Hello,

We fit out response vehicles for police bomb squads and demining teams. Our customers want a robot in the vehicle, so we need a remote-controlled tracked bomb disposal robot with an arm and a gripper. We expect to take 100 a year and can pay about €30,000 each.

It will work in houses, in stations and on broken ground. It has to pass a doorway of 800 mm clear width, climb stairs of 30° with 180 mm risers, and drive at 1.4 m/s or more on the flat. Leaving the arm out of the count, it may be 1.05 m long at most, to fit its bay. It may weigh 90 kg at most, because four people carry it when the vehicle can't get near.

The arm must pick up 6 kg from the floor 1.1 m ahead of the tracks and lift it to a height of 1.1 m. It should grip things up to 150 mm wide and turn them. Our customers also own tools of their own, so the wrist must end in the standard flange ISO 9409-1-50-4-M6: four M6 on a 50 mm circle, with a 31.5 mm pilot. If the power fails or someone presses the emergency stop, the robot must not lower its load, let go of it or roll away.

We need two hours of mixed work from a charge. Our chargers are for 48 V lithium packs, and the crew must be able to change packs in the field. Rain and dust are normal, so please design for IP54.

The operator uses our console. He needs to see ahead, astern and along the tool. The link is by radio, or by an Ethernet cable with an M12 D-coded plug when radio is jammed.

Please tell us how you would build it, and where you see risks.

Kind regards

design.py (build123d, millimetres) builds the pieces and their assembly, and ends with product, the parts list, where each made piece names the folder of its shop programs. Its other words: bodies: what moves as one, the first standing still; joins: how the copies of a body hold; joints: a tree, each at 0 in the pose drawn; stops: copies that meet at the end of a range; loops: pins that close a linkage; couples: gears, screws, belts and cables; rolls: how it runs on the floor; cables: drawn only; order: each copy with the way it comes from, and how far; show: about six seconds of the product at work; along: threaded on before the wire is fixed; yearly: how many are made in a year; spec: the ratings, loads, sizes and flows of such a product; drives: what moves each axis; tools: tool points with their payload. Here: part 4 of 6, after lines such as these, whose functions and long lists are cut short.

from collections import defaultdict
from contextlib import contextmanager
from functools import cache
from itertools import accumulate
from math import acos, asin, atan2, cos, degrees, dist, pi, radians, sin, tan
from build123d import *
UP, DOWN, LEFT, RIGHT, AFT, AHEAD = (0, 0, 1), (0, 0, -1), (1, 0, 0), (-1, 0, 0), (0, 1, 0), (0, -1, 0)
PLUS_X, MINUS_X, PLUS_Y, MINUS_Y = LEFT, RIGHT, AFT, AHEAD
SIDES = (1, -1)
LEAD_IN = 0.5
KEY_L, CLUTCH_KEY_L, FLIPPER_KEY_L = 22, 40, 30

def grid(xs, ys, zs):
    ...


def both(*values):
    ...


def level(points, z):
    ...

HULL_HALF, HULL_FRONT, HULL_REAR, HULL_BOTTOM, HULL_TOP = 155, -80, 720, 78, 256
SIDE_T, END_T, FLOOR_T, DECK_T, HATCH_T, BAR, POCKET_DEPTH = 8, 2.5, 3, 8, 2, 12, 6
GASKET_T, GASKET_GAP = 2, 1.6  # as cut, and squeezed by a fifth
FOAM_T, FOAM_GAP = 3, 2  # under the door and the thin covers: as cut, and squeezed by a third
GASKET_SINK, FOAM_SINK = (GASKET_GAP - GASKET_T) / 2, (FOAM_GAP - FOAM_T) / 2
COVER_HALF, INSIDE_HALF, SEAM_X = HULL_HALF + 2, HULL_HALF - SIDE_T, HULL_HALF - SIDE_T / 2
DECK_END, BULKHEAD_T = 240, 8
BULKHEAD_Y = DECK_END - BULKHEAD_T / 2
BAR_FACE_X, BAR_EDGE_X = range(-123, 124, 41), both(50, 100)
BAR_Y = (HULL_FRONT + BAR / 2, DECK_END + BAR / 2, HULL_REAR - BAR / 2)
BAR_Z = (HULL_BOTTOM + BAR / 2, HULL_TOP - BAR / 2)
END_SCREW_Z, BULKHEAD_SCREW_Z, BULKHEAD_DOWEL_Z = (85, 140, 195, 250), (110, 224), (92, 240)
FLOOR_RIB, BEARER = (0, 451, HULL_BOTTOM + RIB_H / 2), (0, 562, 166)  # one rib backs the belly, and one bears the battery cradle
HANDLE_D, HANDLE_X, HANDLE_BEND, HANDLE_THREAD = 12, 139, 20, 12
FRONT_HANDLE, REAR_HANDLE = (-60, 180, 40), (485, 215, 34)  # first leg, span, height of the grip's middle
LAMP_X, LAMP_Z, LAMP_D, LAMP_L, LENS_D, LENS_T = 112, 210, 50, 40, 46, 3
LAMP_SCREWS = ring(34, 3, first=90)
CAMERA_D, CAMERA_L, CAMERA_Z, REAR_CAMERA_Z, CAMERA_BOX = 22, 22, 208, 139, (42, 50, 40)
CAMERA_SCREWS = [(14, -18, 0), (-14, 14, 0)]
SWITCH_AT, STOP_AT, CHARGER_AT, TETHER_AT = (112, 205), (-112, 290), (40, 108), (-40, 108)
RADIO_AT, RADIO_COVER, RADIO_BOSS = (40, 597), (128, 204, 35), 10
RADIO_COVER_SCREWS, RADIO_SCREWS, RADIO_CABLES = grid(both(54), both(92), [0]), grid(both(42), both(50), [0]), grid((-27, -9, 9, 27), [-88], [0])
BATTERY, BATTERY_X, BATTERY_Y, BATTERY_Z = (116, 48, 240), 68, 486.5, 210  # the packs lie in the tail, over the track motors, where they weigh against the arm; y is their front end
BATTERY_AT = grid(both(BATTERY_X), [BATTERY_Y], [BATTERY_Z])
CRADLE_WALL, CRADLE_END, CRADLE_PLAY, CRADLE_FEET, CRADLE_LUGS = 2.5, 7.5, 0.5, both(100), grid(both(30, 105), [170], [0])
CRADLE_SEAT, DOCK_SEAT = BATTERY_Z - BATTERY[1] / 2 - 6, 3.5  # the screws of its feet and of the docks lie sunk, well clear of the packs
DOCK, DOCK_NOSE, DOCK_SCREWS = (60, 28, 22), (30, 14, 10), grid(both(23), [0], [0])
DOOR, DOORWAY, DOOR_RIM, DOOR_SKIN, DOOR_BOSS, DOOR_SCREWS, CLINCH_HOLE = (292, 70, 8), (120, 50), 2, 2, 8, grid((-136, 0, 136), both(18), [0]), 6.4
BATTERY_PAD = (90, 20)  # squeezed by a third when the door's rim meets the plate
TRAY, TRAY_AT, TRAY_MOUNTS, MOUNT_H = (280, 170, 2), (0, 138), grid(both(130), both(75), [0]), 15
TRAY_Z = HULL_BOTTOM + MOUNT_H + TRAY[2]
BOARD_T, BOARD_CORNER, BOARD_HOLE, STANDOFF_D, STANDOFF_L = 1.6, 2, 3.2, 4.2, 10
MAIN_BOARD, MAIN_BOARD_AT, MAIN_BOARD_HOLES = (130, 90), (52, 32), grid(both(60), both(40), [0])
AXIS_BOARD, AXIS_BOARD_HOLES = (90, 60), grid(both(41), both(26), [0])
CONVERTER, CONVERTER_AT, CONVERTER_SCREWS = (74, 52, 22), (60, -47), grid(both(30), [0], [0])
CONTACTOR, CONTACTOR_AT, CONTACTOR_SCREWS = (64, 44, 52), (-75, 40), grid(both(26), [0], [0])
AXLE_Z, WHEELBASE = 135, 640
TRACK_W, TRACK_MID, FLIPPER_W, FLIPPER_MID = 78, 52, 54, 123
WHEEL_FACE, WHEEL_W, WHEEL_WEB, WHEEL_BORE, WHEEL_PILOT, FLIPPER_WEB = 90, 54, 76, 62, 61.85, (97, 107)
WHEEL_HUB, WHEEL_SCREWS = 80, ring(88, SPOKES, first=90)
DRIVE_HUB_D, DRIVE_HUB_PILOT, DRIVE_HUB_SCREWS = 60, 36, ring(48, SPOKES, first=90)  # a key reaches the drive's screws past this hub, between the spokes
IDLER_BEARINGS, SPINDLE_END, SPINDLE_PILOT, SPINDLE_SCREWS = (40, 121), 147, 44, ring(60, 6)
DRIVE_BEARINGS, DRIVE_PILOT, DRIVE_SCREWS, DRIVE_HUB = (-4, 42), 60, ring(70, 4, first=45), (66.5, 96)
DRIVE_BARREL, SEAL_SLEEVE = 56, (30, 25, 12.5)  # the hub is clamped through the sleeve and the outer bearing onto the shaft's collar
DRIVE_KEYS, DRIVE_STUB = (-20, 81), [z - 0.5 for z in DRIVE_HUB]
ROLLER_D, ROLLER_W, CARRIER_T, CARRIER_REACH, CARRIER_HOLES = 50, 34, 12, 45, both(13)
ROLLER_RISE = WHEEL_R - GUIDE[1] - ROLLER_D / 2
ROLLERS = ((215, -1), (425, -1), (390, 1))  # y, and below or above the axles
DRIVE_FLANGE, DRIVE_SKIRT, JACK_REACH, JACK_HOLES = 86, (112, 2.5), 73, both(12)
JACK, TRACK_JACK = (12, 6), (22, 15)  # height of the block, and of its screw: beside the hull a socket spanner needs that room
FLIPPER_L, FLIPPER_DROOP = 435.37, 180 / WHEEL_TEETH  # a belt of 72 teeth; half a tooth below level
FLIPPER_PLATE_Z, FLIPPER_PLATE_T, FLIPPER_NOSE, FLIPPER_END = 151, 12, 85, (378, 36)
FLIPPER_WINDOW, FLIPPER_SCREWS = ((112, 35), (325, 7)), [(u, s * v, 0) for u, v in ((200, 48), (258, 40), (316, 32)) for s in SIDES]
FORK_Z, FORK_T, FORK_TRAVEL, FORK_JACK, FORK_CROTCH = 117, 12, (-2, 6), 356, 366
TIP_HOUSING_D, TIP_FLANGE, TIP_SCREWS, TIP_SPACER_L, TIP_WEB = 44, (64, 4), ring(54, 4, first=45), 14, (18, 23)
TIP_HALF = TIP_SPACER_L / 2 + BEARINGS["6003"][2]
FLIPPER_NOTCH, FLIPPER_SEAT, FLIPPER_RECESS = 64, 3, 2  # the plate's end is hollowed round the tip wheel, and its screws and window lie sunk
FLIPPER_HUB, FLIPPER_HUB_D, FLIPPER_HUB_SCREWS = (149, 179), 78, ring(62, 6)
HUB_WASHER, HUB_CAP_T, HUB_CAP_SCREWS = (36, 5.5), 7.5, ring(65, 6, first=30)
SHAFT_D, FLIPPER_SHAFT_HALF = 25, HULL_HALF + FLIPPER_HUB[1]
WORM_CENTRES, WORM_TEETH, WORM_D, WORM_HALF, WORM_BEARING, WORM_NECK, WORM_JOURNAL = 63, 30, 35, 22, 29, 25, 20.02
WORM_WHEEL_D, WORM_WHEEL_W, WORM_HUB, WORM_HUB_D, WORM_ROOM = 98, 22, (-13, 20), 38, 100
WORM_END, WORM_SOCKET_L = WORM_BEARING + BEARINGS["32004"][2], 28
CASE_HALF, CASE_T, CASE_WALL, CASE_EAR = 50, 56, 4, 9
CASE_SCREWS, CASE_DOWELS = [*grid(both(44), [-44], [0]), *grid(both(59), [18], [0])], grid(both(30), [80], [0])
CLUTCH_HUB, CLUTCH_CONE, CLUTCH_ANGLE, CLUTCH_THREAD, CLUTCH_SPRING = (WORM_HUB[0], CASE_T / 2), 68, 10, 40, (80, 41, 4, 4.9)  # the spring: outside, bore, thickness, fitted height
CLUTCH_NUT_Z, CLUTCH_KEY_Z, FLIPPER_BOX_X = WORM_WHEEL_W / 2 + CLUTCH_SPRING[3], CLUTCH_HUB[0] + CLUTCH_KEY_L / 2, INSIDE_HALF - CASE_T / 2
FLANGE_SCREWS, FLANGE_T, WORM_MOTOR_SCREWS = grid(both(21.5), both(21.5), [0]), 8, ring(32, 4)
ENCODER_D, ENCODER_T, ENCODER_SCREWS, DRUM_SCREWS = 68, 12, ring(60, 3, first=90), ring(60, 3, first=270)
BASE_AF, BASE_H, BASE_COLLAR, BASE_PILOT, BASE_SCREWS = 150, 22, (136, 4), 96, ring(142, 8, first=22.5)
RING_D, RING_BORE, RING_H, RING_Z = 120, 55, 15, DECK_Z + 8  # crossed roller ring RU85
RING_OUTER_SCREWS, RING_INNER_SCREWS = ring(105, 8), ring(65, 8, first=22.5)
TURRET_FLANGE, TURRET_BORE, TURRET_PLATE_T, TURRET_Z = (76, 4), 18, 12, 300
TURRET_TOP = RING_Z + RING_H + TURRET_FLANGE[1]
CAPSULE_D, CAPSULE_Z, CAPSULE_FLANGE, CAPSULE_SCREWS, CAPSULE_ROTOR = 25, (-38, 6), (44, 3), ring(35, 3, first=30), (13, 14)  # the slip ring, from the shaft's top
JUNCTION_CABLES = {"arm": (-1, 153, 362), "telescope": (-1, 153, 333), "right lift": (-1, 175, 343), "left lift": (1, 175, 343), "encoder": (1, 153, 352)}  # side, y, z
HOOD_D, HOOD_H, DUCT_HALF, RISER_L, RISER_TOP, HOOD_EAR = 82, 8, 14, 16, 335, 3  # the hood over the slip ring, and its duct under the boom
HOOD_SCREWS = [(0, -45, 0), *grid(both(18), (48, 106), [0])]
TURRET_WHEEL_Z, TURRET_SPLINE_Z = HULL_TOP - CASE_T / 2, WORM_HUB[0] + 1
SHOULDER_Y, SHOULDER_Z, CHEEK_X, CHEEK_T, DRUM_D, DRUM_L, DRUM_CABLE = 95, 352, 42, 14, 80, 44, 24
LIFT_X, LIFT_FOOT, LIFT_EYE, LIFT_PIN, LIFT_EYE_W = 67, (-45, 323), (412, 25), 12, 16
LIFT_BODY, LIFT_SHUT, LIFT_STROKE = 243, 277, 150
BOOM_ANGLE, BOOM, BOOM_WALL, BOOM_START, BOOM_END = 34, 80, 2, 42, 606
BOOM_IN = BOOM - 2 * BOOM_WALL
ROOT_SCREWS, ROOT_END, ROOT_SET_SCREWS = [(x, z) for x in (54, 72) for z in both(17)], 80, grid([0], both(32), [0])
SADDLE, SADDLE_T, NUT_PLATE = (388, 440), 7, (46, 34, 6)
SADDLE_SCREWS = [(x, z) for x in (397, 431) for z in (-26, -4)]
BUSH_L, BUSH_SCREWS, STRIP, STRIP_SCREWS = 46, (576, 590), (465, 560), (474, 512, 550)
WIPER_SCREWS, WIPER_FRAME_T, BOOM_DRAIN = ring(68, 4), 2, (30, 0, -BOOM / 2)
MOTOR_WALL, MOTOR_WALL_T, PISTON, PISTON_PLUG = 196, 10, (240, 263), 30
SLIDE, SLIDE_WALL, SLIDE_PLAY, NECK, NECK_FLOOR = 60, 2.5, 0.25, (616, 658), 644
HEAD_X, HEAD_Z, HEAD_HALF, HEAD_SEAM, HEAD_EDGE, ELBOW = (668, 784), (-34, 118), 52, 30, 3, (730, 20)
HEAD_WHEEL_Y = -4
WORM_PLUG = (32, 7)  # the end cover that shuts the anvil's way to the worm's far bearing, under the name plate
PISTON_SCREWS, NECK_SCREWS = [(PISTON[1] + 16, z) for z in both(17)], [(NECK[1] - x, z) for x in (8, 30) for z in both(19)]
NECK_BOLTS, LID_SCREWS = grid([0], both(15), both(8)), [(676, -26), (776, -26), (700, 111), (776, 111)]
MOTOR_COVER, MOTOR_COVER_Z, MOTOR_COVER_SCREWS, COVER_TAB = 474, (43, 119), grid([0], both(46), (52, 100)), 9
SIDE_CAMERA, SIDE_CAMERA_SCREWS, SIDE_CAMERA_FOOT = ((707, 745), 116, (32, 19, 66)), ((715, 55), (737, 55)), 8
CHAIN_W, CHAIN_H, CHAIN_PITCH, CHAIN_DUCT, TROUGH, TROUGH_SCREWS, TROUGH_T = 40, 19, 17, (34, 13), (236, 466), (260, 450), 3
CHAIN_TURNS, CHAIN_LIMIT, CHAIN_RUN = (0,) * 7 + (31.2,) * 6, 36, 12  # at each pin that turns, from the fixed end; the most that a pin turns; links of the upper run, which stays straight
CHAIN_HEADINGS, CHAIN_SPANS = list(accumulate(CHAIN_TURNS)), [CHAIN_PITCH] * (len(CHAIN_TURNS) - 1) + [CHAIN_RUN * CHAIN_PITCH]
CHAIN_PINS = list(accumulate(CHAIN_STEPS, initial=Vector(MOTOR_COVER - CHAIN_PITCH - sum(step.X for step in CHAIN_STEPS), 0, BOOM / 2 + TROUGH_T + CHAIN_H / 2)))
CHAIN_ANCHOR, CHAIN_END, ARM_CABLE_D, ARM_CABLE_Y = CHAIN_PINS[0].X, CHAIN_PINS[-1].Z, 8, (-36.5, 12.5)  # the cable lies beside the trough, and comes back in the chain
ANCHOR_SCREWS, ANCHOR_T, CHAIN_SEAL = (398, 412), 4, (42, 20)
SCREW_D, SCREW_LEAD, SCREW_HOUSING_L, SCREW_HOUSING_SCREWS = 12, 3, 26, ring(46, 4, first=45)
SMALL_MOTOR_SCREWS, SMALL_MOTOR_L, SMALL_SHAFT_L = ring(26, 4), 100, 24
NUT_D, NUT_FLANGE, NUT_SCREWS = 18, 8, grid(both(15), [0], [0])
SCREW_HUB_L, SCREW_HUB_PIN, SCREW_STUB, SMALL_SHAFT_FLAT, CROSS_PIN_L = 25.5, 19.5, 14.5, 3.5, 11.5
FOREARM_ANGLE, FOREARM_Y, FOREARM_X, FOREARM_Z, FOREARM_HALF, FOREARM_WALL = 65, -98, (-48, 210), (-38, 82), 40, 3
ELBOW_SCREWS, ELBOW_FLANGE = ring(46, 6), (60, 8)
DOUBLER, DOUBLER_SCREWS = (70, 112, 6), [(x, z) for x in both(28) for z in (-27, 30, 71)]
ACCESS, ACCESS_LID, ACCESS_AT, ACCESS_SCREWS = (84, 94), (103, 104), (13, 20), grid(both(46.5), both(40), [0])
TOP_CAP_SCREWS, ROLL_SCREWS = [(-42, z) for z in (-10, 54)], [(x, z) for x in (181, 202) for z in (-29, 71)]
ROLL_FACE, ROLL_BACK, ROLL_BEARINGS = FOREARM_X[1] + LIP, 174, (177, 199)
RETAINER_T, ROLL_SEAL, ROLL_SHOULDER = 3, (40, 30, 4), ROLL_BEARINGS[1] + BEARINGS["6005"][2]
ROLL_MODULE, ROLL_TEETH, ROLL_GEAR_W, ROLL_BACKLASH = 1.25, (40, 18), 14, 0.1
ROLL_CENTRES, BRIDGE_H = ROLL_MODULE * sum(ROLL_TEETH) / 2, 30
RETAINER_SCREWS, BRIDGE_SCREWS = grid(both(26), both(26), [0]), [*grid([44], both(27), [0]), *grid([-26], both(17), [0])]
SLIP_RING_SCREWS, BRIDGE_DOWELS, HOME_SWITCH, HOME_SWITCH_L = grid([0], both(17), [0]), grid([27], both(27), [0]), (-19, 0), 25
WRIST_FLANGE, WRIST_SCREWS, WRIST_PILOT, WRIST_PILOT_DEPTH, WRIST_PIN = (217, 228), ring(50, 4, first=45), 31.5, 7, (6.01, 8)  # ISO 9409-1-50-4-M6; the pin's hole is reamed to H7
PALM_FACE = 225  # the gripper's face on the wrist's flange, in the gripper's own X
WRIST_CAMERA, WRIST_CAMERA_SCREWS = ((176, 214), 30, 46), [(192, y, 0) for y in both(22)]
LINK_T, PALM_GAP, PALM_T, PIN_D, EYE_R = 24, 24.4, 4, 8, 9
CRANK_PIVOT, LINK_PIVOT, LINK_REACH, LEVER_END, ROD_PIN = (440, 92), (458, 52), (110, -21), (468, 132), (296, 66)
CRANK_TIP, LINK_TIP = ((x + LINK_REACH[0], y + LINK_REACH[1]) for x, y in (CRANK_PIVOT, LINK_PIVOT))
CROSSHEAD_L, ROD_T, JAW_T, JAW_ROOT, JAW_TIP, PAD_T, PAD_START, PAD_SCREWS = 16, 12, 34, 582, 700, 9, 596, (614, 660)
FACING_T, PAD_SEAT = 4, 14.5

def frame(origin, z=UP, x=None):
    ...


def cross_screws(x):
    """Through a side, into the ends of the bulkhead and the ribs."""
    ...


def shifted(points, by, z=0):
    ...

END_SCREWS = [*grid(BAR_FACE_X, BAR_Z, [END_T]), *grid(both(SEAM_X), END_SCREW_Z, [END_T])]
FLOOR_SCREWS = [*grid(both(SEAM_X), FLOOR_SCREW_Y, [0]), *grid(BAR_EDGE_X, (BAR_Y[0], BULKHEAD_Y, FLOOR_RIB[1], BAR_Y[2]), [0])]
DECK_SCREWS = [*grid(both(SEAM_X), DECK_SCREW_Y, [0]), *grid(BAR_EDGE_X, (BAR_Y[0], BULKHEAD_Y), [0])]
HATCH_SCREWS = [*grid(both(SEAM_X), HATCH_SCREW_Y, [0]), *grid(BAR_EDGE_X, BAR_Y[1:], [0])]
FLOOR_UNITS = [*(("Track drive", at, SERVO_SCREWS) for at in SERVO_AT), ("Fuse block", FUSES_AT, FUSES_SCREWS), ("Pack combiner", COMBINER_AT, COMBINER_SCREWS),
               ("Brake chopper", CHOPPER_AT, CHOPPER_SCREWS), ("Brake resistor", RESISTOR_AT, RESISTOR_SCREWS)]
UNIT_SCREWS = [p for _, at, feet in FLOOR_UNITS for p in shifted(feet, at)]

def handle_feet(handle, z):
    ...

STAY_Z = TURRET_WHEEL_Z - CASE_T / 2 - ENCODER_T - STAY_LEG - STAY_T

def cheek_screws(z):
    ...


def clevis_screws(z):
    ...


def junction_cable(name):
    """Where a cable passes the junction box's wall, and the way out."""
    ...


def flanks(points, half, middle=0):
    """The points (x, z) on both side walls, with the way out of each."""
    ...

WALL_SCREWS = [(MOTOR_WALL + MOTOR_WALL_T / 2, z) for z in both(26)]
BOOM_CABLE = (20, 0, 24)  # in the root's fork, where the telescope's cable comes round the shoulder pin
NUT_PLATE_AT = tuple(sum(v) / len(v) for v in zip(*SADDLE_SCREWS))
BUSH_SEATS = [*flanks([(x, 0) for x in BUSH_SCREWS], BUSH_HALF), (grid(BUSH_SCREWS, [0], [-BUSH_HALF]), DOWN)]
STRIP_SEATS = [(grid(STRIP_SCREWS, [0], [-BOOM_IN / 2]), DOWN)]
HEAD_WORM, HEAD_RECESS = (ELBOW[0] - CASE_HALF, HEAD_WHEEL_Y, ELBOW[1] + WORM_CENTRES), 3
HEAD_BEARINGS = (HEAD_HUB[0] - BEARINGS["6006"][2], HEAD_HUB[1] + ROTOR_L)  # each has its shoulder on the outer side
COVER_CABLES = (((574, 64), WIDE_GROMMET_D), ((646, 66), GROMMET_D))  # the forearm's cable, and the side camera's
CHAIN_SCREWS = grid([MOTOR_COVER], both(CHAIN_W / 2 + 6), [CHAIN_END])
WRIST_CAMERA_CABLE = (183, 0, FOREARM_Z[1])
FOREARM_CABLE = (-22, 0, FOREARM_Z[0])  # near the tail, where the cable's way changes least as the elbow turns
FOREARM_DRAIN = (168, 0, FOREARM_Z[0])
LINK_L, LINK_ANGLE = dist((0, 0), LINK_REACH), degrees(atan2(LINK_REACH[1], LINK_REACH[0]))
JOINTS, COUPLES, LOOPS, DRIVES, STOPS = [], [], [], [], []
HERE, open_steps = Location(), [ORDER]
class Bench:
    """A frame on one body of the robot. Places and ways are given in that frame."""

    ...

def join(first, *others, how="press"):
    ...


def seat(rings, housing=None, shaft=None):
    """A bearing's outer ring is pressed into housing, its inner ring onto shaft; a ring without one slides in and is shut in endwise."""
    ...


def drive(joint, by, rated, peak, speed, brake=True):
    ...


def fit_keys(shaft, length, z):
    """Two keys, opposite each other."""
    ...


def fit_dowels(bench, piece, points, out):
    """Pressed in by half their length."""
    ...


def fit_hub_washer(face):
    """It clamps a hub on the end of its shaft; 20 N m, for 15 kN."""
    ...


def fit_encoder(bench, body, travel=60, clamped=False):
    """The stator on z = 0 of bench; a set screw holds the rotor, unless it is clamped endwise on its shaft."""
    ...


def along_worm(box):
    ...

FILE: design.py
def fit_worm(box, name, wheel, socket=90, far=None):
    """Worm, bearings and gearmotor, in the frame of the worm set; far is the bearing that lies on its shoulder already.
    The near bearing is pressed on at the bench, and the far one against an anvil while both ends of the bore are open."""
    body, along, strong = f"{name} worm", along_worm(box), name == "flippers"
    gearmotor = "Flipper gearmotor" if strong else "Worm gearmotor"
    with along.group(body, UP, 120):
        worm_ = along.on(body).put("Worm")
        seat(along.bearing("32004", body, WORM_BEARING, UP, 30), shaft=worm_)
    if not far:
        far = along.bearing("32004", body, -WORM_END, DOWN, 40, turned_over=True)
        along.put("Worm cap", frame((0, 0, -CASE_HALF), DOWN, PLUS_X), DOWN, 30)
        along.screws("Cap M4x12", level(FLANGE_SCREWS, -CASE_HALF - 4), DOWN)
    seat(far, shaft=worm_)
    along.put("Worm shim", Pos(0, 0, WORM_END), UP, 40)  # peeled until a dial gauge finds 0.02 to 0.05 of end play in the worm, with the flange screwed home
    with along.group(f"{name} motor", UP, 70):
        along.put("Motor flange", Pos(0, 0, CASE_HALF))
        motor = along.unit(gearmotor, f"{gearmotor} shaft", body, Pos(0, 0, CASE_HALF + FLANGE_T) * Rot(0, 0, socket) * Rot(180, 0, 0), UP, 60, Rot(0, 0, socket))
        along.screws("Cap M4x12", level(WORM_MOTOR_SCREWS, WORM_END + 9), DOWN)
    along.screws("Cap M4x16", level(FLANGE_SCREWS, CASE_HALF + FLANGE_T), UP)
    along.joint(body, body)
    COUPLES.append({"follows": body, "drive": name, "ratio": WORM_TEETH, "between": [worm_, wheel], "unit": True})
    if strong:
        drive(name, motor, 300, 400, 15)  # the gearmotor's 30 N m, times 30, gives this down to an efficiency of a third
    else:
        drive(name, motor, 170, 230, 19)  # the gearmotor's 15 N m, times 30, gives this down to 38%; ground and greased, the set has 45%


def fit_worm_case(box, body):
    case = box.put("Worm case")
    fit_dowels(box, case, level(CASE_DOWELS, CASE_T / 2), UP)
    seat(box.bearing("6005", body, WORM_HUB[0] - 12, UP, 70), case)


def fit_board(board, sheet, piece, corners):
    """A board on clinch standoffs in a sheet whose far face is z = 0."""
    join(sheet, *(standoffs := [board.add("Standoff", Pos(*p)) for p in corners]))
    board.step(standoffs, DOWN, 20)
    board.put(piece, Pos(0, 0, STANDOFF_L), UP, 60)
    board.screws("Cap M3x8", level(corners, STANDOFF_L + BOARD_T), UP)


def fit_camera(plate, height):
    """On the outer face of an end plate."""
    camera = plate.at(Pos(0, height, END_T))
    camera.put("Camera housing", way=UP, travel=30)
    camera.screws("Cap M4x10", level(CAMERA_SCREWS, -END_T), DOWN)
    camera.put("Camera", Pos(0, 0, CAMERA_BOX[2] - 3 - CAMERA_L), UP, 40)
    camera.screws("Set M4x10", [(0, -CAMERA_D / 2 - 10, CAMERA_BOX[2] - 14)], MINUS_Y)


def fit_grommets(bench, wall, points, out=DOWN, piece="Grommet"):
    """They are slit, and go round their cables when the plugs have passed."""
    join(wall, *bench.each(piece, points, out, 12))


def fit_panel_part(panel, piece, at, thick, nut="Panel nut"):
    panel.put(piece, Pos(*at, thick), UP, 50)
    panel.put(nut, Pos(*at, -5), DOWN, 45)


hull = Bench("hull")
NAMES = {1: "left", -1: "right"}
FRONT_AXLE, REAR_AXLE = ({s: hull.at(frame((s * HULL_HALF, y, AXLE_Z), (s, 0, 0), AFT)) for s in SIDES} for y in (0, WHEELBASE))
FLIPPER_BOX = hull.at(frame((FLIPPER_BOX_X, 0, AXLE_Z), LEFT, AFT))
TURRET_BOX = hull.at(frame((0, 0, TURRET_WHEEL_Z), UP, AFT))
FRONT_PLATE, REAR_PLATE = hull.at(frame((0, HULL_FRONT, 0), AHEAD, LEFT)), hull.at(frame((0, HULL_REAR, 0), AFT, RIGHT))
TRAY_FRAME, BAYS = hull.at(Pos(*TRAY_AT, TRAY_Z - TRAY[2])), [hull.at(frame(at, AHEAD, LEFT)) for at in BATTERY_AT]


def build_flipper_box():
    """On the bench, with the wheel in view; the left side shuts it."""
    box, turning = FLIPPER_BOX, FLIPPER_BOX.at(Rot(0, 0, -FLIPPER_DROOP), "flippers")
    fit_worm_case(box, "flippers")
    with turning.group("flipper shaft", UP, FLIPPER_SHAFT_HALF + HULL_HALF):
        turning.put("Flipper shaft", Pos(0, 0, -FLIPPER_BOX_X))
        fit_keys(turning, CLUTCH_KEY_L, CLUTCH_KEY_Z)
        with turning.group("clutch", UP, 240):
            turning.put("Clutch hub")
            wheel = turning.put("Clutch wheel", travel=50)
            turning.put("Disc spring", Pos(0, 0, WORM_WHEEL_W / 2), UP, 30)
            turning.put("Lock nut KM8", Pos(0, 0, CLUTCH_NUT_Z), UP, 30)
        turning.put("Circlip", Pos(0, 0, CLUTCH_HUB[1]), UP, 220)
    fit_worm(box, "flippers", wheel)
    fit_encoder(box.at(frame((0, 0, -CASE_T / 2), DOWN, MINUS_X)), "flippers", FLIPPER_SHAFT_HALF + FLIPPER_BOX_X)
    hull.put("Left side", Pos(HULL_HALF, 0, 0), LEFT, 200)
    box.screws("Cap M6x16", level(CASE_SCREWS, CASE_T / 2 - CASE_EAR), DOWN)
    box.joint("flippers", "flippers", range=[-3, 227])


def build_hull():
    under = HULL_BOTTOM - FLOOR_T
    hull.step([hull.add("Cross bar", Pos(0, y, BAR_Z[0])) for y in BAR_Y[::2]], UP, 30)
    hull.put("Rib", Pos(*FLOOR_RIB), UP, 60)
    with hull.group("bulkhead", UP, 30):
        bulkhead = hull.put("Bulkhead", Pos(0, BULKHEAD_Y, 0))
        for s in SIDES:
            fit_dowels(hull, bulkhead, grid([s * INSIDE_HALF], [BULKHEAD_Y], BULKHEAD_DOWEL_Z), (s, 0, 0))
        hull.put("Cross bar", Pos(0, BAR_Y[1], BAR_Z[1]), AFT, 30)
        hull.screws("Cap M4x16", grid(BAR_FACE_X, [DECK_END - BULKHEAD_T], BAR_Z[1:]), AHEAD)
    with hull.group("left side", LEFT, 500):
        build_flipper_box()
    hull.put("Right side", Pos(-HULL_HALF, 0, 0), RIGHT, 200)
    hull.screws("Button M4x12", level(FLOOR_SCREWS, under), DOWN)
    hull.put("Rib", Pos(*BEARER) * Rot(180, 0, 0))
    for s in SIDES:
        hull.screws("Button M4x16", cross_screws(s * HULL_HALF), (s, 0, 0))


def build_electrics():
    under, tray = HULL_BOTTOM - FLOOR_T, TRAY_FRAME
    hull.put("Floor", Pos(0, 0, under))
    with tray.group("tray", UP, 60):
        sheet = tray.put("Tray")
        fit_board(tray.at(Pos(*MAIN_BOARD_AT)), sheet, "Main board", MAIN_BOARD_HOLES)
        tray.put("Converter", Pos(*CONVERTER_AT, TRAY[2]), UP, 40)
        tray.put("Contactor", Pos(*CONTACTOR_AT, TRAY[2]), UP, 40)
        tray.screws("Button M4x8", [*shifted(CONVERTER_SCREWS, CONVERTER_AT), *shifted(CONTACTOR_SCREWS, CONTACTOR_AT)], DOWN)
        tray.step([tray.add("Rubber mount", Pos(*p[:2], -MOUNT_H)) for p in TRAY_MOUNTS], DOWN, 20)
        tray.screws("Button M4x6", level(TRAY_MOUNTS, TRAY[2]), UP)
    for piece, at, _ in FLOOR_UNITS:
        hull.put(piece, Pos(*at))
    hull.screws("Button M4x10", level(UNIT_SCREWS, under), DOWN)
    hull.screws("Button M4x8", shifted(TRAY_MOUNTS, TRAY_AT, under), DOWN)


def fit_cradle(sheet):
    """On the loose rear plate, with which it slides in over the track motors."""
    join(sheet, *REAR_PLATE.each("Clinch nut", shifted(DOOR_SCREWS, (0, BATTERY_Z)), DOWN, 20))
    with hull.group("battery cradle", AHEAD, 40):
        hull.put("Battery cradle")
        for bay in BAYS:
            bay.put("Pack dock", Pos(0, 0, CRADLE_END), UP, 30)
            bay.screws("Sunk M4x12", level(DOCK_SCREWS, DOCK_SEAT), DOWN)
    REAR_PLATE.each("Tapping screw", level(CRADLE_LUGS, END_T), UP)


def fit_batteries():
    """They are changed in the field, one or both and at any charge: the door's six screws are left dry."""
    for bay in BAYS:
        bay.put("Battery", way=DOWN, travel=300)
    door = REAR_PLATE.at(Pos(0, BATTERY_Z, END_T))
    with door.group("battery door", UP, 80):
        name = door.put("Battery door")
        join(name, door.put("Door gasket", Pos(0, 0, FOAM_GAP - FOAM_T), DOWN, 20), how="glue")
        for x in both(BATTERY_X):
            join(name, door.put("Door pad", Pos(x, -BATTERY_PAD[1] / 2, DOOR[2] - DOOR_SKIN - FOAM_T), DOWN, 20), how="glue")
    door.screws("Cap M5x16", level(DOOR_SCREWS, DOOR[2]), UP)


def build_track_drive(s):
    side, rear = NAMES[s], REAR_AXLE[s]
    body = f"{side} track"
    turning = rear.on(body)
    motor = (rear.add("Track gearmotor", Pos(0, 0, -SIDE_T)), turning.add("Track gearmotor hub", Pos(0, 0, -SIDE_T)))
    rear.step(list(motor), None, path=[rear.way((0, 0, -6)), [0, 0, 200]])
    with rear.group(f"{side} drive", UP, 60):
        housing = rear.put("Drive housing")
        with rear.group(f"{side} drive shaft", DOWN, 120):
            shaft = turning.put("Drive shaft")
            seat(rear.bearing("6005", body, DRIVE_BEARINGS[0], DOWN, 50), housing, shaft)
            seat(rear.bearing("6005", body, DRIVE_BEARINGS[1], UP, 70), housing, shaft)
            join(shaft, turning.put("Seal sleeve", Pos(0, 0, DRIVE_HUB[0] - SEAL_SLEEVE[2]), UP, 60))
        join(housing, rear.put("Seal 30x40", Pos(0, 0, DRIVE_BEARINGS[1] + 15), UP, 50))
        turning.step([turning.add("Key 6x6x22", Pos(x, 0, z)) for x, z in zip((0, 1), DRIVE_KEYS)], PLUS_X, 40)
    rear.screws("Cap M6x30", level(DRIVE_SCREWS, 8), UP)
    jack = rear.at(Pos(-JACK_REACH, 0, 0) * Rot(0, 0, -90))
    jack.put("Track jack block", travel=30)
    jack.screws("Cap M5x30", grid(JACK_HOLES, [0], TRACK_JACK[:1]), UP)
    jack.screws("Hex M6x60", [(0, JACK_REACH - DRIVE_BARREL / 2 - 60, TRACK_JACK[1])], MINUS_Y)
    with rear.group(f"{side} drive wheel", UP, 100):
        wheel = turning.put("Track wheel")
        turning.put("Drive hub", way=UP, travel=40)
        turning.screws("Cap M6x16", level(DRIVE_HUB_SCREWS, DRIVE_HUB[1]), UP)
    fit_hub_washer(turning.at(Pos(0, 0, DRIVE_HUB[1])))
    rear.joint(body, body, (0, 0, s))
    drive(body, motor, 28, 70, 765)  # 1.6 m/s
    return wheel


def build_rollers(s):
    for k, (y, rise) in enumerate(ROLLERS, 1):
        body, half = f"{NAMES[s]} roller {k}", ROLLER_W / 2
        carrier = hull.at(frame((s * HULL_HALF, y, AXLE_Z + rise * ROLLER_RISE), (s, 0, 0), (0, s * rise, 0)))
        roller = carrier.at(Pos(0, 0, TRACK_MID), body)
        with carrier.group(body, UP, 40):
            carrier.put("Roller carrier")
            carrier.put("Roller axle", travel=20)
            with roller.group(f"{body} wheel", UP, 50):
                name = roller.put("Roller")
                for z, way in ((-half, DOWN), (half - 8, UP)):
                    seat(roller.bearing("6001", "hull", z, way, 20), name)
            carrier.put("Washer M8", Pos(0, 0, TRACK_MID + half), UP, 10)
            carrier.screws("Cap M8x70", [(0, 0, TRACK_MID + half + 1.6)], UP)  # 10 N m, for the sake of the axle
        carrier.screws("Cap M6x20", grid(CARRIER_HOLES, [-CARRIER_REACH], [CARRIER_T]), UP)
        carrier.joint(body, body, (0, 0, s), (0, 0, TRACK_MID))


def build_idler(s, drive_wheel):
    side, front = NAMES[s], FRONT_AXLE[s]
    body = f"{side} idler"
    idler = front.on(body)
    with front.group(f"{side} spindle", UP, 200):
        spindle = front.put("Spindle")
        join(spindle, front.put("Shaft bush", Pos(0, 0, 1), DOWN, 40), front.put("Seal 25x35", Pos(0, 0, -6), DOWN, 20), front.put("Flanged bush", Pos(0, 0, SPINDLE_END), UP, 30))
    front.screws("Cap M6x16", level(SPINDLE_SCREWS, 8), UP)
    with front.group(f"{side} wheels", UP, 180):
        wheel = idler.put("Idler wheel")
        seat(idler.bearing("6008", "hull", IDLER_BEARINGS[0], DOWN, 50), wheel)
        front.put("Spindle spacer", Pos(0, 0, IDLER_BEARINGS[0] + 15), UP, 50)
        outer_wheel = idler.put("Flipper wheel", travel=60)
        idler.screws("Cap M6x30", level(WHEEL_SCREWS, FLIPPER_WEB[1]), UP)
        seat(idler.bearing("6008", "hull", IDLER_BEARINGS[1], UP, 40), outer_wheel)
    front.put("Lock nut KM8", Pos(0, 0, IDLER_BEARINGS[1] + 15), UP, 50)
    belt = hull.put("Track", frame((s * (HULL_HALF + TRACK_MID), 0, AXLE_Z), LEFT, AFT), None, in_place="wound")  # over the rims, with the drive slid forward; that is then jacked back and tightened
    front.joint(body, body, (0, 0, s))
    COUPLES.append({"follows": body, "drive": f"{side} track", "between": [drive_wheel, wheel], "belt": belt})
    return outer_wheel


def build_flipper(s, big_wheel):
    side, flipper = NAMES[s], FRONT_AXLE[s].at(Rot(0, 0, -s * FLIPPER_DROOP), "flippers")
    body = f"{side} tip"
    tip, jack = flipper.at(Pos(FLIPPER_L, 0, FLIPPER_MID), body), flipper.at(Pos(FORK_JACK, 0, FORK_Z) * Rot(0, 0, -90))
    fit_keys(flipper, FLIPPER_KEY_L, FLIPPER_HUB[1] - FLIPPER_KEY_L / 2)
    with flipper.group(f"{side} flipper", UP, 90):
        flipper.put("Flipper plate", Pos(0, 0, FLIPPER_PLATE_Z))
        flipper.put("Flipper hub", travel=30)
        flipper.screws("Sunk M6x25", level(FLIPPER_HUB_SCREWS, FLIPPER_PLATE_Z), DOWN)
        flipper.step([flipper.add("Fork spacer", Pos(*p)) for p in level([*FLIPPER_SCREWS, *grid([FORK_JACK], JACK_HOLES, [0])], FORK_Z + FORK_T)], DOWN, 30)
        jack.put("Jack block", way=DOWN, travel=30)
        jack.screws("Button M5x40", grid(JACK_HOLES, [0], [0]), DOWN)
        with flipper.group(f"{side} fork", DOWN, 70):
            flipper.put("Flipper fork", Pos(0, 0, FORK_Z))
            nose = tip.on("flippers")
            with nose.group(f"{side} tip bearings", UP, 40):
                housing = nose.put("Tip housing")
                seat(nose.bearing("6003", body, -TIP_HALF, DOWN, 20), housing)
                tip.put("Tip spacer", Pos(0, 0, -TIP_SPACER_L / 2), UP, 40)
                seat(nose.bearing("6003", body, TIP_SPACER_L / 2, UP, 20), housing)
            nose.screws("Button M4x12", level(TIP_SCREWS, FORK_T / 2 + TIP_FLANGE[1]), UP)
            wheel = tip.put("Tip wheel", Rot(180, 0, 0), DOWN, 30)
            tip.put("Tip axle", way=DOWN, travel=60)
        flipper.screws("Button M5x40", level(FLIPPER_SCREWS, FLIPPER_PLATE_Z + FLIPPER_PLATE_T - FLIPPER_SEAT), UP)
        jack.screws("Cap M6x25", [(0, FORK_CROTCH - FORK_JACK - 25, 6)], MINUS_Y)
    hub = flipper.at(Pos(0, 0, FLIPPER_HUB[1]))
    fit_hub_washer(hub)
    hub.put("Hub cap", travel=20)
    hub.screws("Sunk M3x12", level(HUB_CAP_SCREWS, HUB_CAP_T), UP)
    belt = flipper.put("Flipper track", Pos(0, 0, FLIPPER_MID), None, in_place="wound")  # round the big wheel, then sideways onto the tip wheel's inner half, so that its rib crosses no rim
    tip.put("Tip wheel", travel=60)
    fit_hub_washer(tip.at(Pos(0, 0, TIP_WEB[1])))
    tip.on("flippers").joint(body, body, (0, 0, s))
    COUPLES.append({"follows": body, "drive": f"{side} idler", "between": [big_wheel, wheel], "belt": belt})


def close_hull():
    for plate, piece, y, camera in ((FRONT_PLATE, "Front plate", BAR_Y[0], CAMERA_Z), (REAR_PLATE, "Rear plate", BAR_Y[2], REAR_CAMERA_Z)):
        with plate.group(piece.lower(), UP, 340):
            fit_grommets(plate, sheet := plate.put(piece), [(0, camera, 0), *grid(both(LAMP_X), [LAMP_Z], [0]) * (plate is FRONT_PLATE)])
            hull.put("Cross bar", Pos(0, y, BAR_Z[1]), (0, -y / abs(y), 0), 20)
            plate.screws("Button M4x12", grid(BAR_FACE_X, BAR_Z[1:], [END_T]), UP)
            fit_camera(plate, camera)
            if plate is FRONT_PLATE:
                for x in both(LAMP_X):
                    lamp = plate.at(Pos(x, LAMP_Z, END_T))
                    body = lamp.put("Lamp body", travel=20)
                    lamp.screws("Cap M4x10", level(LAMP_SCREWS, -END_T), DOWN)
                    lamp.put("Lamp module", Pos(0, 0, 22), UP, 30)
                    join(body, lamp.put("Lamp lens", Pos(0, 0, LAMP_L - LENS_T), UP, 10), how="glue")
            else:
                fit_panel_part(plate, "Charger socket", CHARGER_AT, END_T)
                fit_panel_part(plate, "Tether socket", TETHER_AT, END_T, "Tether nut")
                fit_cradle(sheet)
        plate.screws("Button M4x12", [p for p in END_SCREWS if p[1] != BAR_Z[1] or p[0] not in BAR_FACE_X], UP)
    hull.screws("Button M4x12", grid(CRADLE_FEET, [BEARER[1]], [CRADLE_SEAT]), UP)
    deck = hull.at(Pos(0, 0, HULL_TOP))
    with deck.group("deck", UP, 120):
        deck.put("Deck")
        deck.put("Turret base", Pos(0, 0, DECK_T), UP, 20)
        deck.screws("Sunk M5x20", BASE_SCREWS, DOWN)
        deck.step([deck.add("Front handle", Pos(x, FRONT_HANDLE[0], DECK_T)) for x in both(HANDLE_X)], UP, 20)
        deck.screws("Sunk M6x16", handle_feet(FRONT_HANDLE, 0), DOWN)
        fit_panel_part(deck, "Main switch", SWITCH_AT, DECK_T)
        build_turret_drive()
    deck.screws("Button M4x16", level(DECK_SCREWS, DECK_T), UP)
    hull.put("Hatch gasket", Pos(0, 0, HULL_TOP + FOAM_SINK), UP, 60)
    hatch = hull.at(Pos(0, 0, HULL_TOP + FOAM_GAP))
    with hatch.group("hatch", UP, 60):
        sheet = hatch.put("Hatch")
        fit_panel_part(hatch, "Stop button", STOP_AT, HATCH_T)
        fit_grommets(hatch, sheet, shifted(RADIO_CABLES, RADIO_AT))
        hatch.put("Radio", Pos(*RADIO_AT, HATCH_T), UP, 20)
        hatch.screws("Button M4x8", shifted(RADIO_SCREWS, RADIO_AT), DOWN)
        hatch.put("Radio gasket", Pos(*RADIO_AT, HATCH_T + FOAM_SINK), UP, 50)
        hatch.put("Radio cover", Pos(*RADIO_AT, HATCH_T + FOAM_GAP), UP, 50)
        hatch.each("Tapping screw", shifted(RADIO_COVER_SCREWS, RADIO_AT), DOWN)
        hatch.step([hatch.add("Rear handle", Pos(x, REAR_HANDLE[0], HATCH_T)) for x in both(HANDLE_X)], UP, 20)
        hatch.screws("Button M6x12", handle_feet(REAR_HANDLE, 0), DOWN)
    hatch.screws("Button M4x12", level(HATCH_SCREWS, HATCH_T), UP)  # run down to the gap, by a depth gauge


def pitched(angle):
    """X points ahead and rises by angle; Y is the robot's left."""
    return Rot(0, 0, -90) * Rot(0, -angle, 0)


turret = Bench("turret")
boom = Bench("boom", Pos(0, SHOULDER_Y, SHOULDER_Z) * pitched(BOOM_ANGLE))
slide = boom.on("slide")
ELBOW_BOX = slide.at(frame((ELBOW[0], HEAD_WHEEL_Y, ELBOW[1]), PLUS_Y, MINUS_X))
forearm = Bench("forearm", Pos(*boom.point((ELBOW[0], FOREARM_Y, ELBOW[1]))) * pitched(-FOREARM_ANGLE))
gripper = forearm.at(Pos(WRIST_FLANGE[1] - PALM_FACE, 0, 0), "gripper")
LIFT_TOP = boom.point((LIFT_EYE[0], 0, LIFT_EYE[1]))[1:]
LIFT_L, LIFT_ANGLE = dist(LIFT_FOOT, LIFT_TOP), degrees(atan2(LIFT_TOP[1] - LIFT_FOOT[1], LIFT_FOOT[0] - LIFT_TOP[0]))
LIFTS = {s: Bench(f"{NAMES[s]} lift", Pos(s * LIFT_X, *LIFT_FOOT) * pitched(LIFT_ANGLE)) for s in SIDES}
CHEEKS = {s: turret.at(frame((s * CHEEK_X, SHOULDER_Y, SHOULDER_Z), (s, 0, 0), (0, s, 0))) for s in SIDES}


def build_turret_drive():
    """On the loose deck, in view from both sides; the slip ring's leads are plugged in as the deck is lowered."""
    box, top = TURRET_BOX, turret.at(Pos(0, 0, TURRET_TOP))
    hull.unit("Turret ring outer", "Turret ring inner", "turret", Pos(0, 0, RING_Z), UP, 60)
    hull.screws("Cap M5x16", level(RING_OUTER_SCREWS, RING_Z + RING_H - 5.5), UP)
    box.on("turret").put("Turret shaft", travel=140)
    box.on("turret").put("Wheel shim", Pos(0, 0, WORM_HUB[1]), DOWN, 80)  # peeled to leave the wheel 0.1 to 0.3 of end play
    wheel = box.on("turret").put("Worm wheel", way=DOWN, travel=80)
    with box.group("turret case", DOWN, 100):
        fit_worm_case(box, "turret")
    box.screws("Cap M6x16", level(CASE_SCREWS, CASE_T / 2 - CASE_EAR), DOWN)
    fit_worm(box, "turret", wheel)
    fit_encoder(box.at(frame((0, 0, -CASE_T / 2), DOWN, MINUS_X)), "turret")
    stay = box.at(Pos(0, 0, STAY_Z - TURRET_WHEEL_Z))
    stay.put("Slip ring stay", way=DOWN, travel=90)
    stay.screws("Cap M3x30", DRUM_SCREWS, DOWN)
    top.unit("Turret slip ring", "Turret slip ring rotor", "hull", HERE, UP, 70, Rot(0, 0, 90))
    top.screws("Cap M3x8", level(CAPSULE_SCREWS, CAPSULE_FLANGE[1]), UP)


def build_turret():
    with turret.group("turret plate", UP, 40):
        turret.put("Turret plate", Pos(0, 0, TURRET_Z))
        for s in SIDES:
            CHEEKS[s].put(f"{NAMES[s].title()} cheek", way=PLUS_Y, travel=20)
            turret.put("Lift clevis", frame((s * LIFT_X, LIFT_FOOT[0], TURRET_Z), UP, (s, 0, 0)), UP, 20)
        turret.screws("Cap M6x16", cheek_screws(TURRET_Z - TURRET_PLATE_T + 6.5), DOWN)
        turret.screws("Cap M5x16", clevis_screws(TURRET_Z - TURRET_PLATE_T + 5.5), DOWN)
    turret.screws("Cap M5x20", level(RING_INNER_SCREWS, TURRET_Z - 5), UP)
    box = turret.put("Junction box", travel=120)
    turret.screws("Cap M3x8", level(HOOD_SCREWS, TURRET_Z + HOOD_EAR), UP)
    for point, out in map(junction_cable, JUNCTION_CABLES):
        fit_grommets(turret, box, [point], out, "Wide grommet")
    hull.joint("turret", "turret", range=[-180, 180])


def fit_screw_drive(wall, piece, name):
    """Gearmotor, lead screw and bearings on a wall; gives the motor's and the screw's names."""
    body, title = f"{name} screw", name.title()
    wall.put(piece)
    motor = wall.unit(f"{title} gearmotor", f"{title} gearmotor shaft", body, Rot(0, 0, -90), DOWN, 40)
    wall.screws("Cap M3x12", level(SMALL_MOTOR_SCREWS, MOTOR_WALL_T - 4), UP)
    front = wall.at(Pos(0, 0, MOTOR_WALL_T))
    with front.group(body, UP, 30):
        hub = front.at(Rot(0, 0, -90), body)
        hub.put("Screw hub")
        screw_ = hub.put(f"{title} screw", travel=30)
        join(screw_, *hub.each("Cross pin", [(0, -CROSS_PIN_L / 2, SCREW_HUB_PIN)], PLUS_Y, 20))
        front.bearing("7001", body, 0, DOWN, 20, turned_over=True)
        front.bearing("7001", body, 14, UP, 280)
    front.put("Screw housing", travel=290)
    front.screws("Cap M4x12", level(SCREW_HOUSING_SCREWS, 5), UP)
    wall.joint(body, body)
    return motor, screw_


def fit_nut(face, title):
    """z = 0 is the face that its flange lies on."""
    nut = face.put(f"{title} nut", travel=30)
    face.screws("Cap M4x16", level(NUT_SCREWS, NUT_FLANGE - 4.2), UP)
    return nut


def with_inserts(piece, seats, travel):
    """An acetal piece gets its brass threads, and goes into the boom's mouth."""
    with boom.group(piece.lower(), PLUS_X, travel):
        name = boom.put(piece)
        for points, out in seats:
            join(name, *boom.each("Insert", points, out, 12))
    return name

def build_boom():
    half = BOOM / 2
    with turret.group("boom", UP, 160):
        boom.put("Boom tube")
        boom.put("Saddle", way=DOWN, travel=100)
        for s, (points, out) in zip(SIDES, flanks(SADDLE_SCREWS, half + SADDLE_T)):
            boom.put("Nut plate", frame((NUT_PLATE_AT[0], s * (BOOM_IN - NUT_PLATE[2]) / 2, NUT_PLATE_AT[1]), out, PLUS_X), PLUS_X, 230)
            boom.screws("Cap M5x16", points, out)
        with boom.group("telescope", MINUS_X, 660):
            motor, screw_ = fit_screw_drive(boom.at(frame((MOTOR_WALL, 0, 0), PLUS_X, PLUS_Y)), "Motor wall", "telescope")
            with slide.group("slide", PLUS_X, 260):
                piston = slide.put("Piston")
                nut = fit_nut(slide.at(frame((PISTON[0], 0, 0), MINUS_X, PLUS_Y)), "Telescope")
                slide.put("Slide tube", way=PLUS_X, travel=50)
                for points, out in flanks(PISTON_SCREWS, SLIDE / 2):
                    slide.screws("Sunk M4x12", points, out)
        strip = with_inserts("Stop strip", STRIP_SEATS, 220)
        with_inserts("Boom bush", BUSH_SEATS, 120)
        boom.screws("Button M4x8", grid([*BUSH_SCREWS, *STRIP_SCREWS], [0], [-half]), DOWN)
        mouth = boom.at(frame((BOOM_END, 0, 0), PLUS_X, PLUS_Y))
        mouth.put("Boom wiper", Pos(0, 0, GASKET_SINK), UP, 80)
        mouth.put("Wiper frame", Pos(0, 0, GASKET_GAP), UP, 80)
        mouth.screws("Button M3x10", level(WIPER_SCREWS, GASKET_GAP + WIPER_FRAME_T), UP)
        fit_grommets(boom, boom.put("Boom root", way=MINUS_X, travel=60), [BOOM_CABLE], MINUS_X)
        boom.each("Drain plug", [BOOM_DRAIN], DOWN, 15)
        for size, spots in (("Button M4x8", [(x, 0) for x in BUSH_SCREWS]), ("Button M4x12", WALL_SCREWS), ("Button M5x12", ROOT_SCREWS)):
            for points, out in flanks(spots, half):
                boom.screws(size, points, out)
    axle = CHEEKS[1].on("boom").put("Shoulder pin", Pos(0, 0, -CHEEK_X), UP, 150)
    boom.screws("Set M8x20", level(ROOT_SET_SCREWS, SHAFT_D / 2 + 20), UP)
    for s in SIDES:
        CHEEKS[s].on("boom").put("Shoulder spacer", Pos(0, 0, half - CHEEK_X), UP, 50)
        seat(CHEEKS[s].bearing("6005", "boom", CHEEK_T - 12, UP, 50), f"{NAMES[s].title()} cheek-1", axle)
    left, right = (CHEEKS[s].at(Pos(0, 0, CHEEK_T)) for s in SIDES)
    fit_encoder(left, "boom")
    fit_grommets(left.at(frame((DRUM_D / 2, 0, DRUM_CABLE), MINUS_X)), left.put("Shoulder drum", travel=40), [(0, 0, 0)])
    left.screws("Cap M3x45", level(DRUM_SCREWS, DRUM_L - 4), UP)
    right.put("Shoulder cap", travel=20)
    right.screws("Cap M3x10", level(ENCODER_SCREWS, 4), UP)
    for s, lift in LIFTS.items():
        rod = f"{lift.body} rod"
        parts = lift.add("Lift actuator"), lift.on(rod).add("Lift rod", Pos(LIFT_L, 0, 0))
        lift.step(list(parts), None, path=[lift.way((0, 0, 30)), [s * 100, 0, 0]])
        turret.each("Shoulder screw 12x25", [(s * (LIFT_X + 25 - LIFT_EYE_W / 2 - 0.25), *LIFT_FOOT)], (s, 0, 0), 50)
        boom.each("Shoulder screw 12x16", [(LIFT_EYE[0], s * (LIFT_X + LIFT_EYE_W / 2 - 0.25), LIFT_EYE[1])], (0, s, 0), 50)
        lift.on("turret").joint(lift.body, lift.body, PLUS_Y)
        lift.joint(rod, rod, PLUS_X, (LIFT_BODY, 0, 0), "slide", range=[round(LIFT_SHUT - LIFT_L, 1), round(LIFT_SHUT + LIFT_STROKE - LIFT_L, 1)])
        lift.on(rod).loop("boom", (LIFT_L, 0, 0), PLUS_Y)
    boom.on("turret").joint("shoulder", "boom", MINUS_Y, range=[2 - BOOM_ANGLE, 70 - BOOM_ANGLE])
    drive("shoulder", ("Lift actuator-1", "Lift rod-1"), 290, 380, 5, brake=False)  # both actuators together, on their shortest lever; they keep in step by their position sensors, and lock themselves
    ends = (MOTOR_WALL + MOTOR_WALL_T + SCREW_HOUSING_L - PISTON[0] + NUT_FLANGE, STRIP[0] - PISTON[1])
    boom.joint("telescope", "slide", PLUS_X, (BOOM_END, 0, 0), "slide", range=list(ends))
    STOPS.extend([{"joint": "telescope", "at": ends[0], "between": [nut, "Screw housing-1"]}, {"joint": "telescope", "at": ends[1], "between": [piston, strip]}])
    COUPLES.append({"follows": "telescope screw", "drive": "telescope", "ratio": -360 / SCREW_LEAD, "between": [screw_, nut], "unit": True})
    drive("telescope", motor, 650, 1000, 16, brake=False)  # the screw locks itself


def build_head():
    across, turned_by = ELBOW_BOX.at(Pos(0, 0, -HEAD_WHEEL_Y)), BOOM_ANGLE + FOREARM_ANGLE - 180
    shaft = across.at(Rot(0, 0, turned_by), "forearm")
    with slide.group("head", PLUS_X, 260):
        head = slide.put("Head")
        seat(across.bearing("6006", "forearm", HEAD_BEARINGS[0], UP, 90), head)
        join(head, across.put("Seal 36x47", Pos(0, 0, HEAD_RECESS - HEAD_HALF), DOWN, 20))
        shaft.put("Elbow shaft", way=DOWN, travel=100)
        far = along_worm(ELBOW_BOX).bearing("32004", "elbow worm", -WORM_END, UP, turned_over=True)
        fit_worm(ELBOW_BOX, "elbow", shaft.put("Worm wheel", Pos(0, 0, HEAD_WHEEL_Y) * Rot(180, 0, 0), UP, 70), 270, far)
        join(head, slide.put("Worm end cover", frame((HEAD_X[1] - LEAD_IN - WORM_PLUG[1], *HEAD_WORM[1:]), PLUS_X), PLUS_X, 20))
        with across.group("head lid", UP, 50):
            lid = slide.put("Head lid")
            seat(across.bearing("6005", "forearm", HEAD_BEARINGS[1], DOWN, 30), lid)
            fit_encoder(across.at(frame((0, 0, HEAD_BEARINGS[1] - 2), DOWN, MINUS_X)), "forearm", clamped=True)
        slide.screws("Cap M5x25", [(x, HEAD_HALF - 5.5, z) for x, z in LID_SCREWS], PLUS_Y)
        shaft.put("End washer", Pos(0, 0, HEAD_BEARINGS[1] + 12), UP, 40)
        shaft.screws("Cap M8x20", [(0, 0, HEAD_BEARINGS[1] + 15)], UP)
        join(lid, across.put("End cover", Pos(0, 0, HEAD_HALF - 4), UP, 20))
        join(head, slide.put("Name plate", frame((HEAD_X[1], -4, sum(HEAD_Z) / 2), PLUS_X, PLUS_Y), PLUS_X, 10), how="glue")
        slide.put("Neck", way=MINUS_X, travel=200)
        slide.each("Cap screw M6x25", [(NECK_FLOOR, y, z) for _, y, z in NECK_BOLTS], MINUS_X, 70)
        cover = slide.put("Motor cover", way=MINUS_X, travel=170)
        for ((x, z), _), piece in zip(COVER_CABLES, ("Wide grommet", "Grommet")):
            fit_grommets(slide, cover, [(x, BOOM / 2, z)], PLUS_Y, piece)
        slide.screws("Cap M3x16", [(HEAD_X[0] - COVER_TAB, y, z) for _, y, z in MOTOR_COVER_SCREWS], MINUS_X)
        (x0, x1), reach, (_, low, _) = SIDE_CAMERA
        arm = slide.put("Side camera arm", Pos(0, HEAD_HALF, 0), PLUS_Y, 20)
        slide.each("Washer M4", [(x, HEAD_HALF + SIDE_CAMERA_FOOT, z) for x, z in SIDE_CAMERA_SCREWS], PLUS_Y, reach)
        slide.each("Cap screw M4x16", [(x, HEAD_HALF + SIDE_CAMERA_FOOT + 0.8, z) for x, z in SIDE_CAMERA_SCREWS], PLUS_Y, reach + 20)
        join(arm, slide.put("Camera", frame(((x0 + x1) / 2, HEAD_HALF + reach - 18, low + CAMERA_L + 8), DOWN), DOWN, 50), how="glue")
    for points, out in flanks(NECK_SCREWS, SLIDE / 2):
        slide.screws("Button M5x12", points, out)
    across.joint("elbow", "forearm", range=[-205, 35])  # from 106 degrees above the boom's line to 134 below it; straight at -99


def build_chain():
    """Its links are snapped together one by one, over the cable; its bend rolls along the trough as the slide runs out."""
    boom.put("Chain trough", travel=100)
    boom.screws("Sunk M3x6", grid(TROUGH_SCREWS, [0], [BOOM / 2 + TROUGH_T]), UP)
    boom.put("Chain anchor", travel=100)
    boom.screws("Button M3x10", grid(ANCHOR_SCREWS, [0], [BOOM / 2 + TROUGH_T + ANCHOR_T]), UP)
    slide.put("Chain seal", frame((MOTOR_COVER + GASKET_SINK, 0, CHAIN_END), PLUS_X, PLUS_Y), MINUS_X, 20)
    slide.put("Chain bracket", way=MINUS_X, travel=20)
    slide.each("Tapping screw", [(x - 4, y, z) for x, y, z in CHAIN_SCREWS], MINUS_X)
    last = boom
    for k, (spot, heading, turn) in enumerate(zip(CHAIN_PINS, CHAIN_HEADINGS, CHAIN_TURNS), 1):
        link = boom.on(f"chain {k}")
        link.put("Chain link" if k < len(CHAIN_TURNS) else "Chain run", Pos(spot) * Rot(0, 180 + heading, 0), None, in_place="opened")
        last.joint(link.body, link.body, PLUS_Y, tuple(spot), range=[-turn, round(CHAIN_LIMIT - turn, 1)], limp=True)
        last = link
    last.loop("slide", tuple(CHAIN_PINS[-1]), PLUS_Y)


ACCESS_COVER = forearm.at(frame((ACCESS_AT[0], -FOREARM_HALF - FOAM_GAP - 2, ACCESS_AT[1]), PLUS_Y, PLUS_X))
ROLL = forearm.at(frame((0, 0, 0), PLUS_X, UP))
BRIDGE = ROLL.at(Pos(0, 0, ROLL_BACK - BRIDGE_H))


def build_forearm():
    turning = ROLL.on("gripper")
    with forearm.group("forearm", MINUS_Y, 40):
        tube = forearm.put("Forearm tube")
        fit_grommets(forearm, tube, level([WRIST_CAMERA_CABLE], FOREARM_Z[1] - FOREARM_WALL))
        fit_grommets(forearm, tube, [FOREARM_CABLE], piece="Wide grommet")
        forearm.put("Elbow doubler", frame((0, FOREARM_HALF - FOREARM_WALL, 0), MINUS_Y, PLUS_X), MINUS_X, 100)
        forearm.screws("Sunk M4x8", *flanks(DOUBLER_SCREWS, FOREARM_HALF)[0])
        forearm.put("Forearm cap", way=MINUS_X, travel=30)
        with forearm.group("roll unit", PLUS_X, 200):
            housing = forearm.put("Roll housing")
            join(housing, ROLL.put("Pinion bush", Pos(ROLL_CENTRES, 0, ROLL_BACK), DOWN, 30))
            fit_dowels(ROLL, housing, level(BRIDGE_DOWELS, ROLL_BACK), DOWN)
            with ROLL.group("roll shaft", UP, 80):
                shaft = turning.put("Roll shaft")
                with ROLL.group("roll retainer", DOWN, 80):
                    join(ROLL.put("Roll retainer", Pos(0, 0, ROLL_FACE)), ROLL.put("Roll seal", Pos(0, 0, ROLL_FACE + RETAINER_T - ROLL_SEAL[2]), UP, 20))
                seat(ROLL.bearing("6005", "gripper", ROLL_BEARINGS[1], DOWN, 80), housing)
                turning.put("Roll spacer", Pos(0, 0, ROLL_BEARINGS[0] + 12), DOWN, 70)
                seat(ROLL.bearing("6005", "gripper", ROLL_BEARINGS[0], DOWN, 60), housing)
                turning.put("Key 6x6x14", Pos(0, 0, ROLL_BEARINGS[0] - 8.5), PLUS_X, 40)
            ROLL.screws("Cap M3x8", level(RETAINER_SCREWS, ROLL_FACE + RETAINER_T), UP)
            gear_z = ROLL_BEARINGS[0] - ROLL_GEAR_W - 4
            gear = turning.put("Roll gear", Pos(0, 0, gear_z), DOWN, 40)
            turning.put("Lock nut KM4", frame((0, 0, gear_z), DOWN), DOWN, 20)
            with BRIDGE.group("roll drive", DOWN, 40):
                bridge = BRIDGE.put("Roll bridge")
                side = BRIDGE.at(Pos(ROLL_CENTRES, 0, 0))
                motor = side.unit("Roll gearmotor", "Roll gearmotor shaft", "roll pinion", HERE, DOWN, 40)
                side.screws("Cap M3x12", level(SMALL_MOTOR_SCREWS, 6), UP)
                pinion = side.on("roll pinion").put("Roll pinion", Pos(0, 0, gear_z - ROLL_BACK + BRIDGE_H), UP, 40)
                side.on("roll pinion").screws("Set M4x4", [(8.8, 0, 11)], PLUS_X)
                join(shaft, BRIDGE.unit("Slip ring", "Slip ring rotor", "gripper", HERE, DOWN, 30)[1], how="glue")
                BRIDGE.screws("Cap M3x8", level(SLIP_RING_SCREWS, -3), DOWN)
                join(bridge, BRIDGE.put("Home switch", Pos(*HOME_SWITCH, gear_z - ROLL_BACK + BRIDGE_H - 0.5 - HOME_SWITCH_L), DOWN, 30), how="glue")
            BRIDGE.screws("Cap M4x40", BRIDGE_SCREWS, DOWN)
        for points, out in flanks([*TOP_CAP_SCREWS, *ROLL_SCREWS], FOREARM_HALF):
            forearm.screws("Sunk M4x12", points, out)
        forearm.each("Drain plug", [FOREARM_DRAIN], DOWN, 15)
        (_, x1), _, height = WRIST_CAMERA
        top = forearm.at(Pos(0, 0, FOREARM_Z[1]))
        top.put("Wrist camera housing", travel=20)
        top.screws("Cap M4x35", level(WRIST_CAMERA_SCREWS, height - 22), UP)
        top.put("Camera", frame((x1 - 5 - CAMERA_L, 0, height / 2 + 1), PLUS_X), PLUS_X, 40)
        top.screws("Set M4x10", [(x1 - 16, 0, height / 2 + 1 + CAMERA_D / 2 + 10)], UP)
    forearm.each("Cap screw M6x16", [(p[0], FOREARM_HALF - FOREARM_WALL - DOUBLER[2], p[1]) for p in ELBOW_SCREWS], MINUS_Y, 100)
    ACCESS_COVER.put("Access gasket", Pos(0, 0, 2 + FOAM_SINK), DOWN, 20)
    with ACCESS_COVER.group("access cover", DOWN, 40):
        fit_board(ACCESS_COVER.at(Rot(0, 0, 90)), ACCESS_COVER.put("Access cover"), "Axis board", AXIS_BOARD_HOLES)
    ACCESS_COVER.screws("Button M3x10", ACCESS_SCREWS, DOWN)  # run down to the gap, by a depth gauge
    ROLL.joint("wrist", "gripper", at=(0, 0, ROLL_FACE))
    side.joint("roll pinion", "roll pinion")
    COUPLES.append({"follows": "roll pinion", "drive": "wrist", "ratio": -ROLL_TEETH[0] / ROLL_TEETH[1], "between": [pinion, gear]})
    drive("wrist", motor, 17, 25, 55)


def pinned(bench, eyes, points, length, way=UP):
    """Dowel pins, pressed into eyes."""
    pins = [bench.add(f"Pin 8x{length}", Pos(x, y, -length / 2)) for x, y in points]
    bench.step(pins, way, 50)
    for eye in eyes:
        join(eye, *pins)


def bushed(bench, piece, points, length, way, travel=40):
    with bench.group(bench.body, way, travel):
        link = bench.put(piece)
        bushes = [bench.add(f"Bush 8x{length}", Pos(x, y, -length / 2)) for x, y in points]
        bench.step(bushes, UP, 30)
    join(link, *bushes)
    return link


def build_finger(s, crosshead):
    side, hand = NAMES[s], gripper.at(Rot(90 - 90 * s, 0, 0))
    jaw, crank, link, rod = (hand.on(f"{side} {name}") for name in ("jaw", "crank", "link", "rod"))
    with hand.group(f"{side} finger", PLUS_Y, 120):
        name = jaw.put("Jaw")
        pad = jaw.put("Jaw pad", way=MINUS_Y, travel=20)
        jaw.each("Cap screw M4x10", grid(PAD_SCREWS, [PAD_SEAT], [0]), PLUS_Y, 80)
        join(pad, facing := jaw.put("Jaw facing", way=MINUS_Y, travel=20), how="glue")
        bushed(link.at(Pos(*LINK_PIVOT) * Rot(0, 0, LINK_ANGLE)), "Inner link", [(0, 0), (LINK_L, 0)], LINK_T, MINUS_X)
        lever = bushed(crank.at(Pos(*CRANK_PIVOT)), "Crank link", [(0, 0), LINK_REACH], LINK_T, PLUS_Y, 60)
        pinned(jaw, [name], [CRANK_TIP, LINK_TIP], 32)
        bushed(rod.at(Pos(*ROD_PIN)), "Pull rod", [(0, 0), (LEVER_END[0] - ROD_PIN[0], LEVER_END[1] - ROD_PIN[1])], ROD_T, PLUS_Y)
        pinned(crank, [lever], [LEVER_END], LINK_T)
    pinned(hand.on("crosshead"), [crosshead], [ROD_PIN], LINK_T)
    hand.joint(crank.body, crank.body, at=(*CRANK_PIVOT, 0))
    hand.joint(link.body, link.body, at=(*LINK_PIVOT, 0))
    crank.joint(jaw.body, jaw.body, at=(*CRANK_TIP, 0))
    hand.on("crosshead").joint(rod.body, rod.body, at=(*ROD_PIN, 0))
    rod.loop(crank.body, (*LEVER_END, 0), UP)
    link.loop(jaw.body, (*LINK_TIP, 0), UP)
    return facing
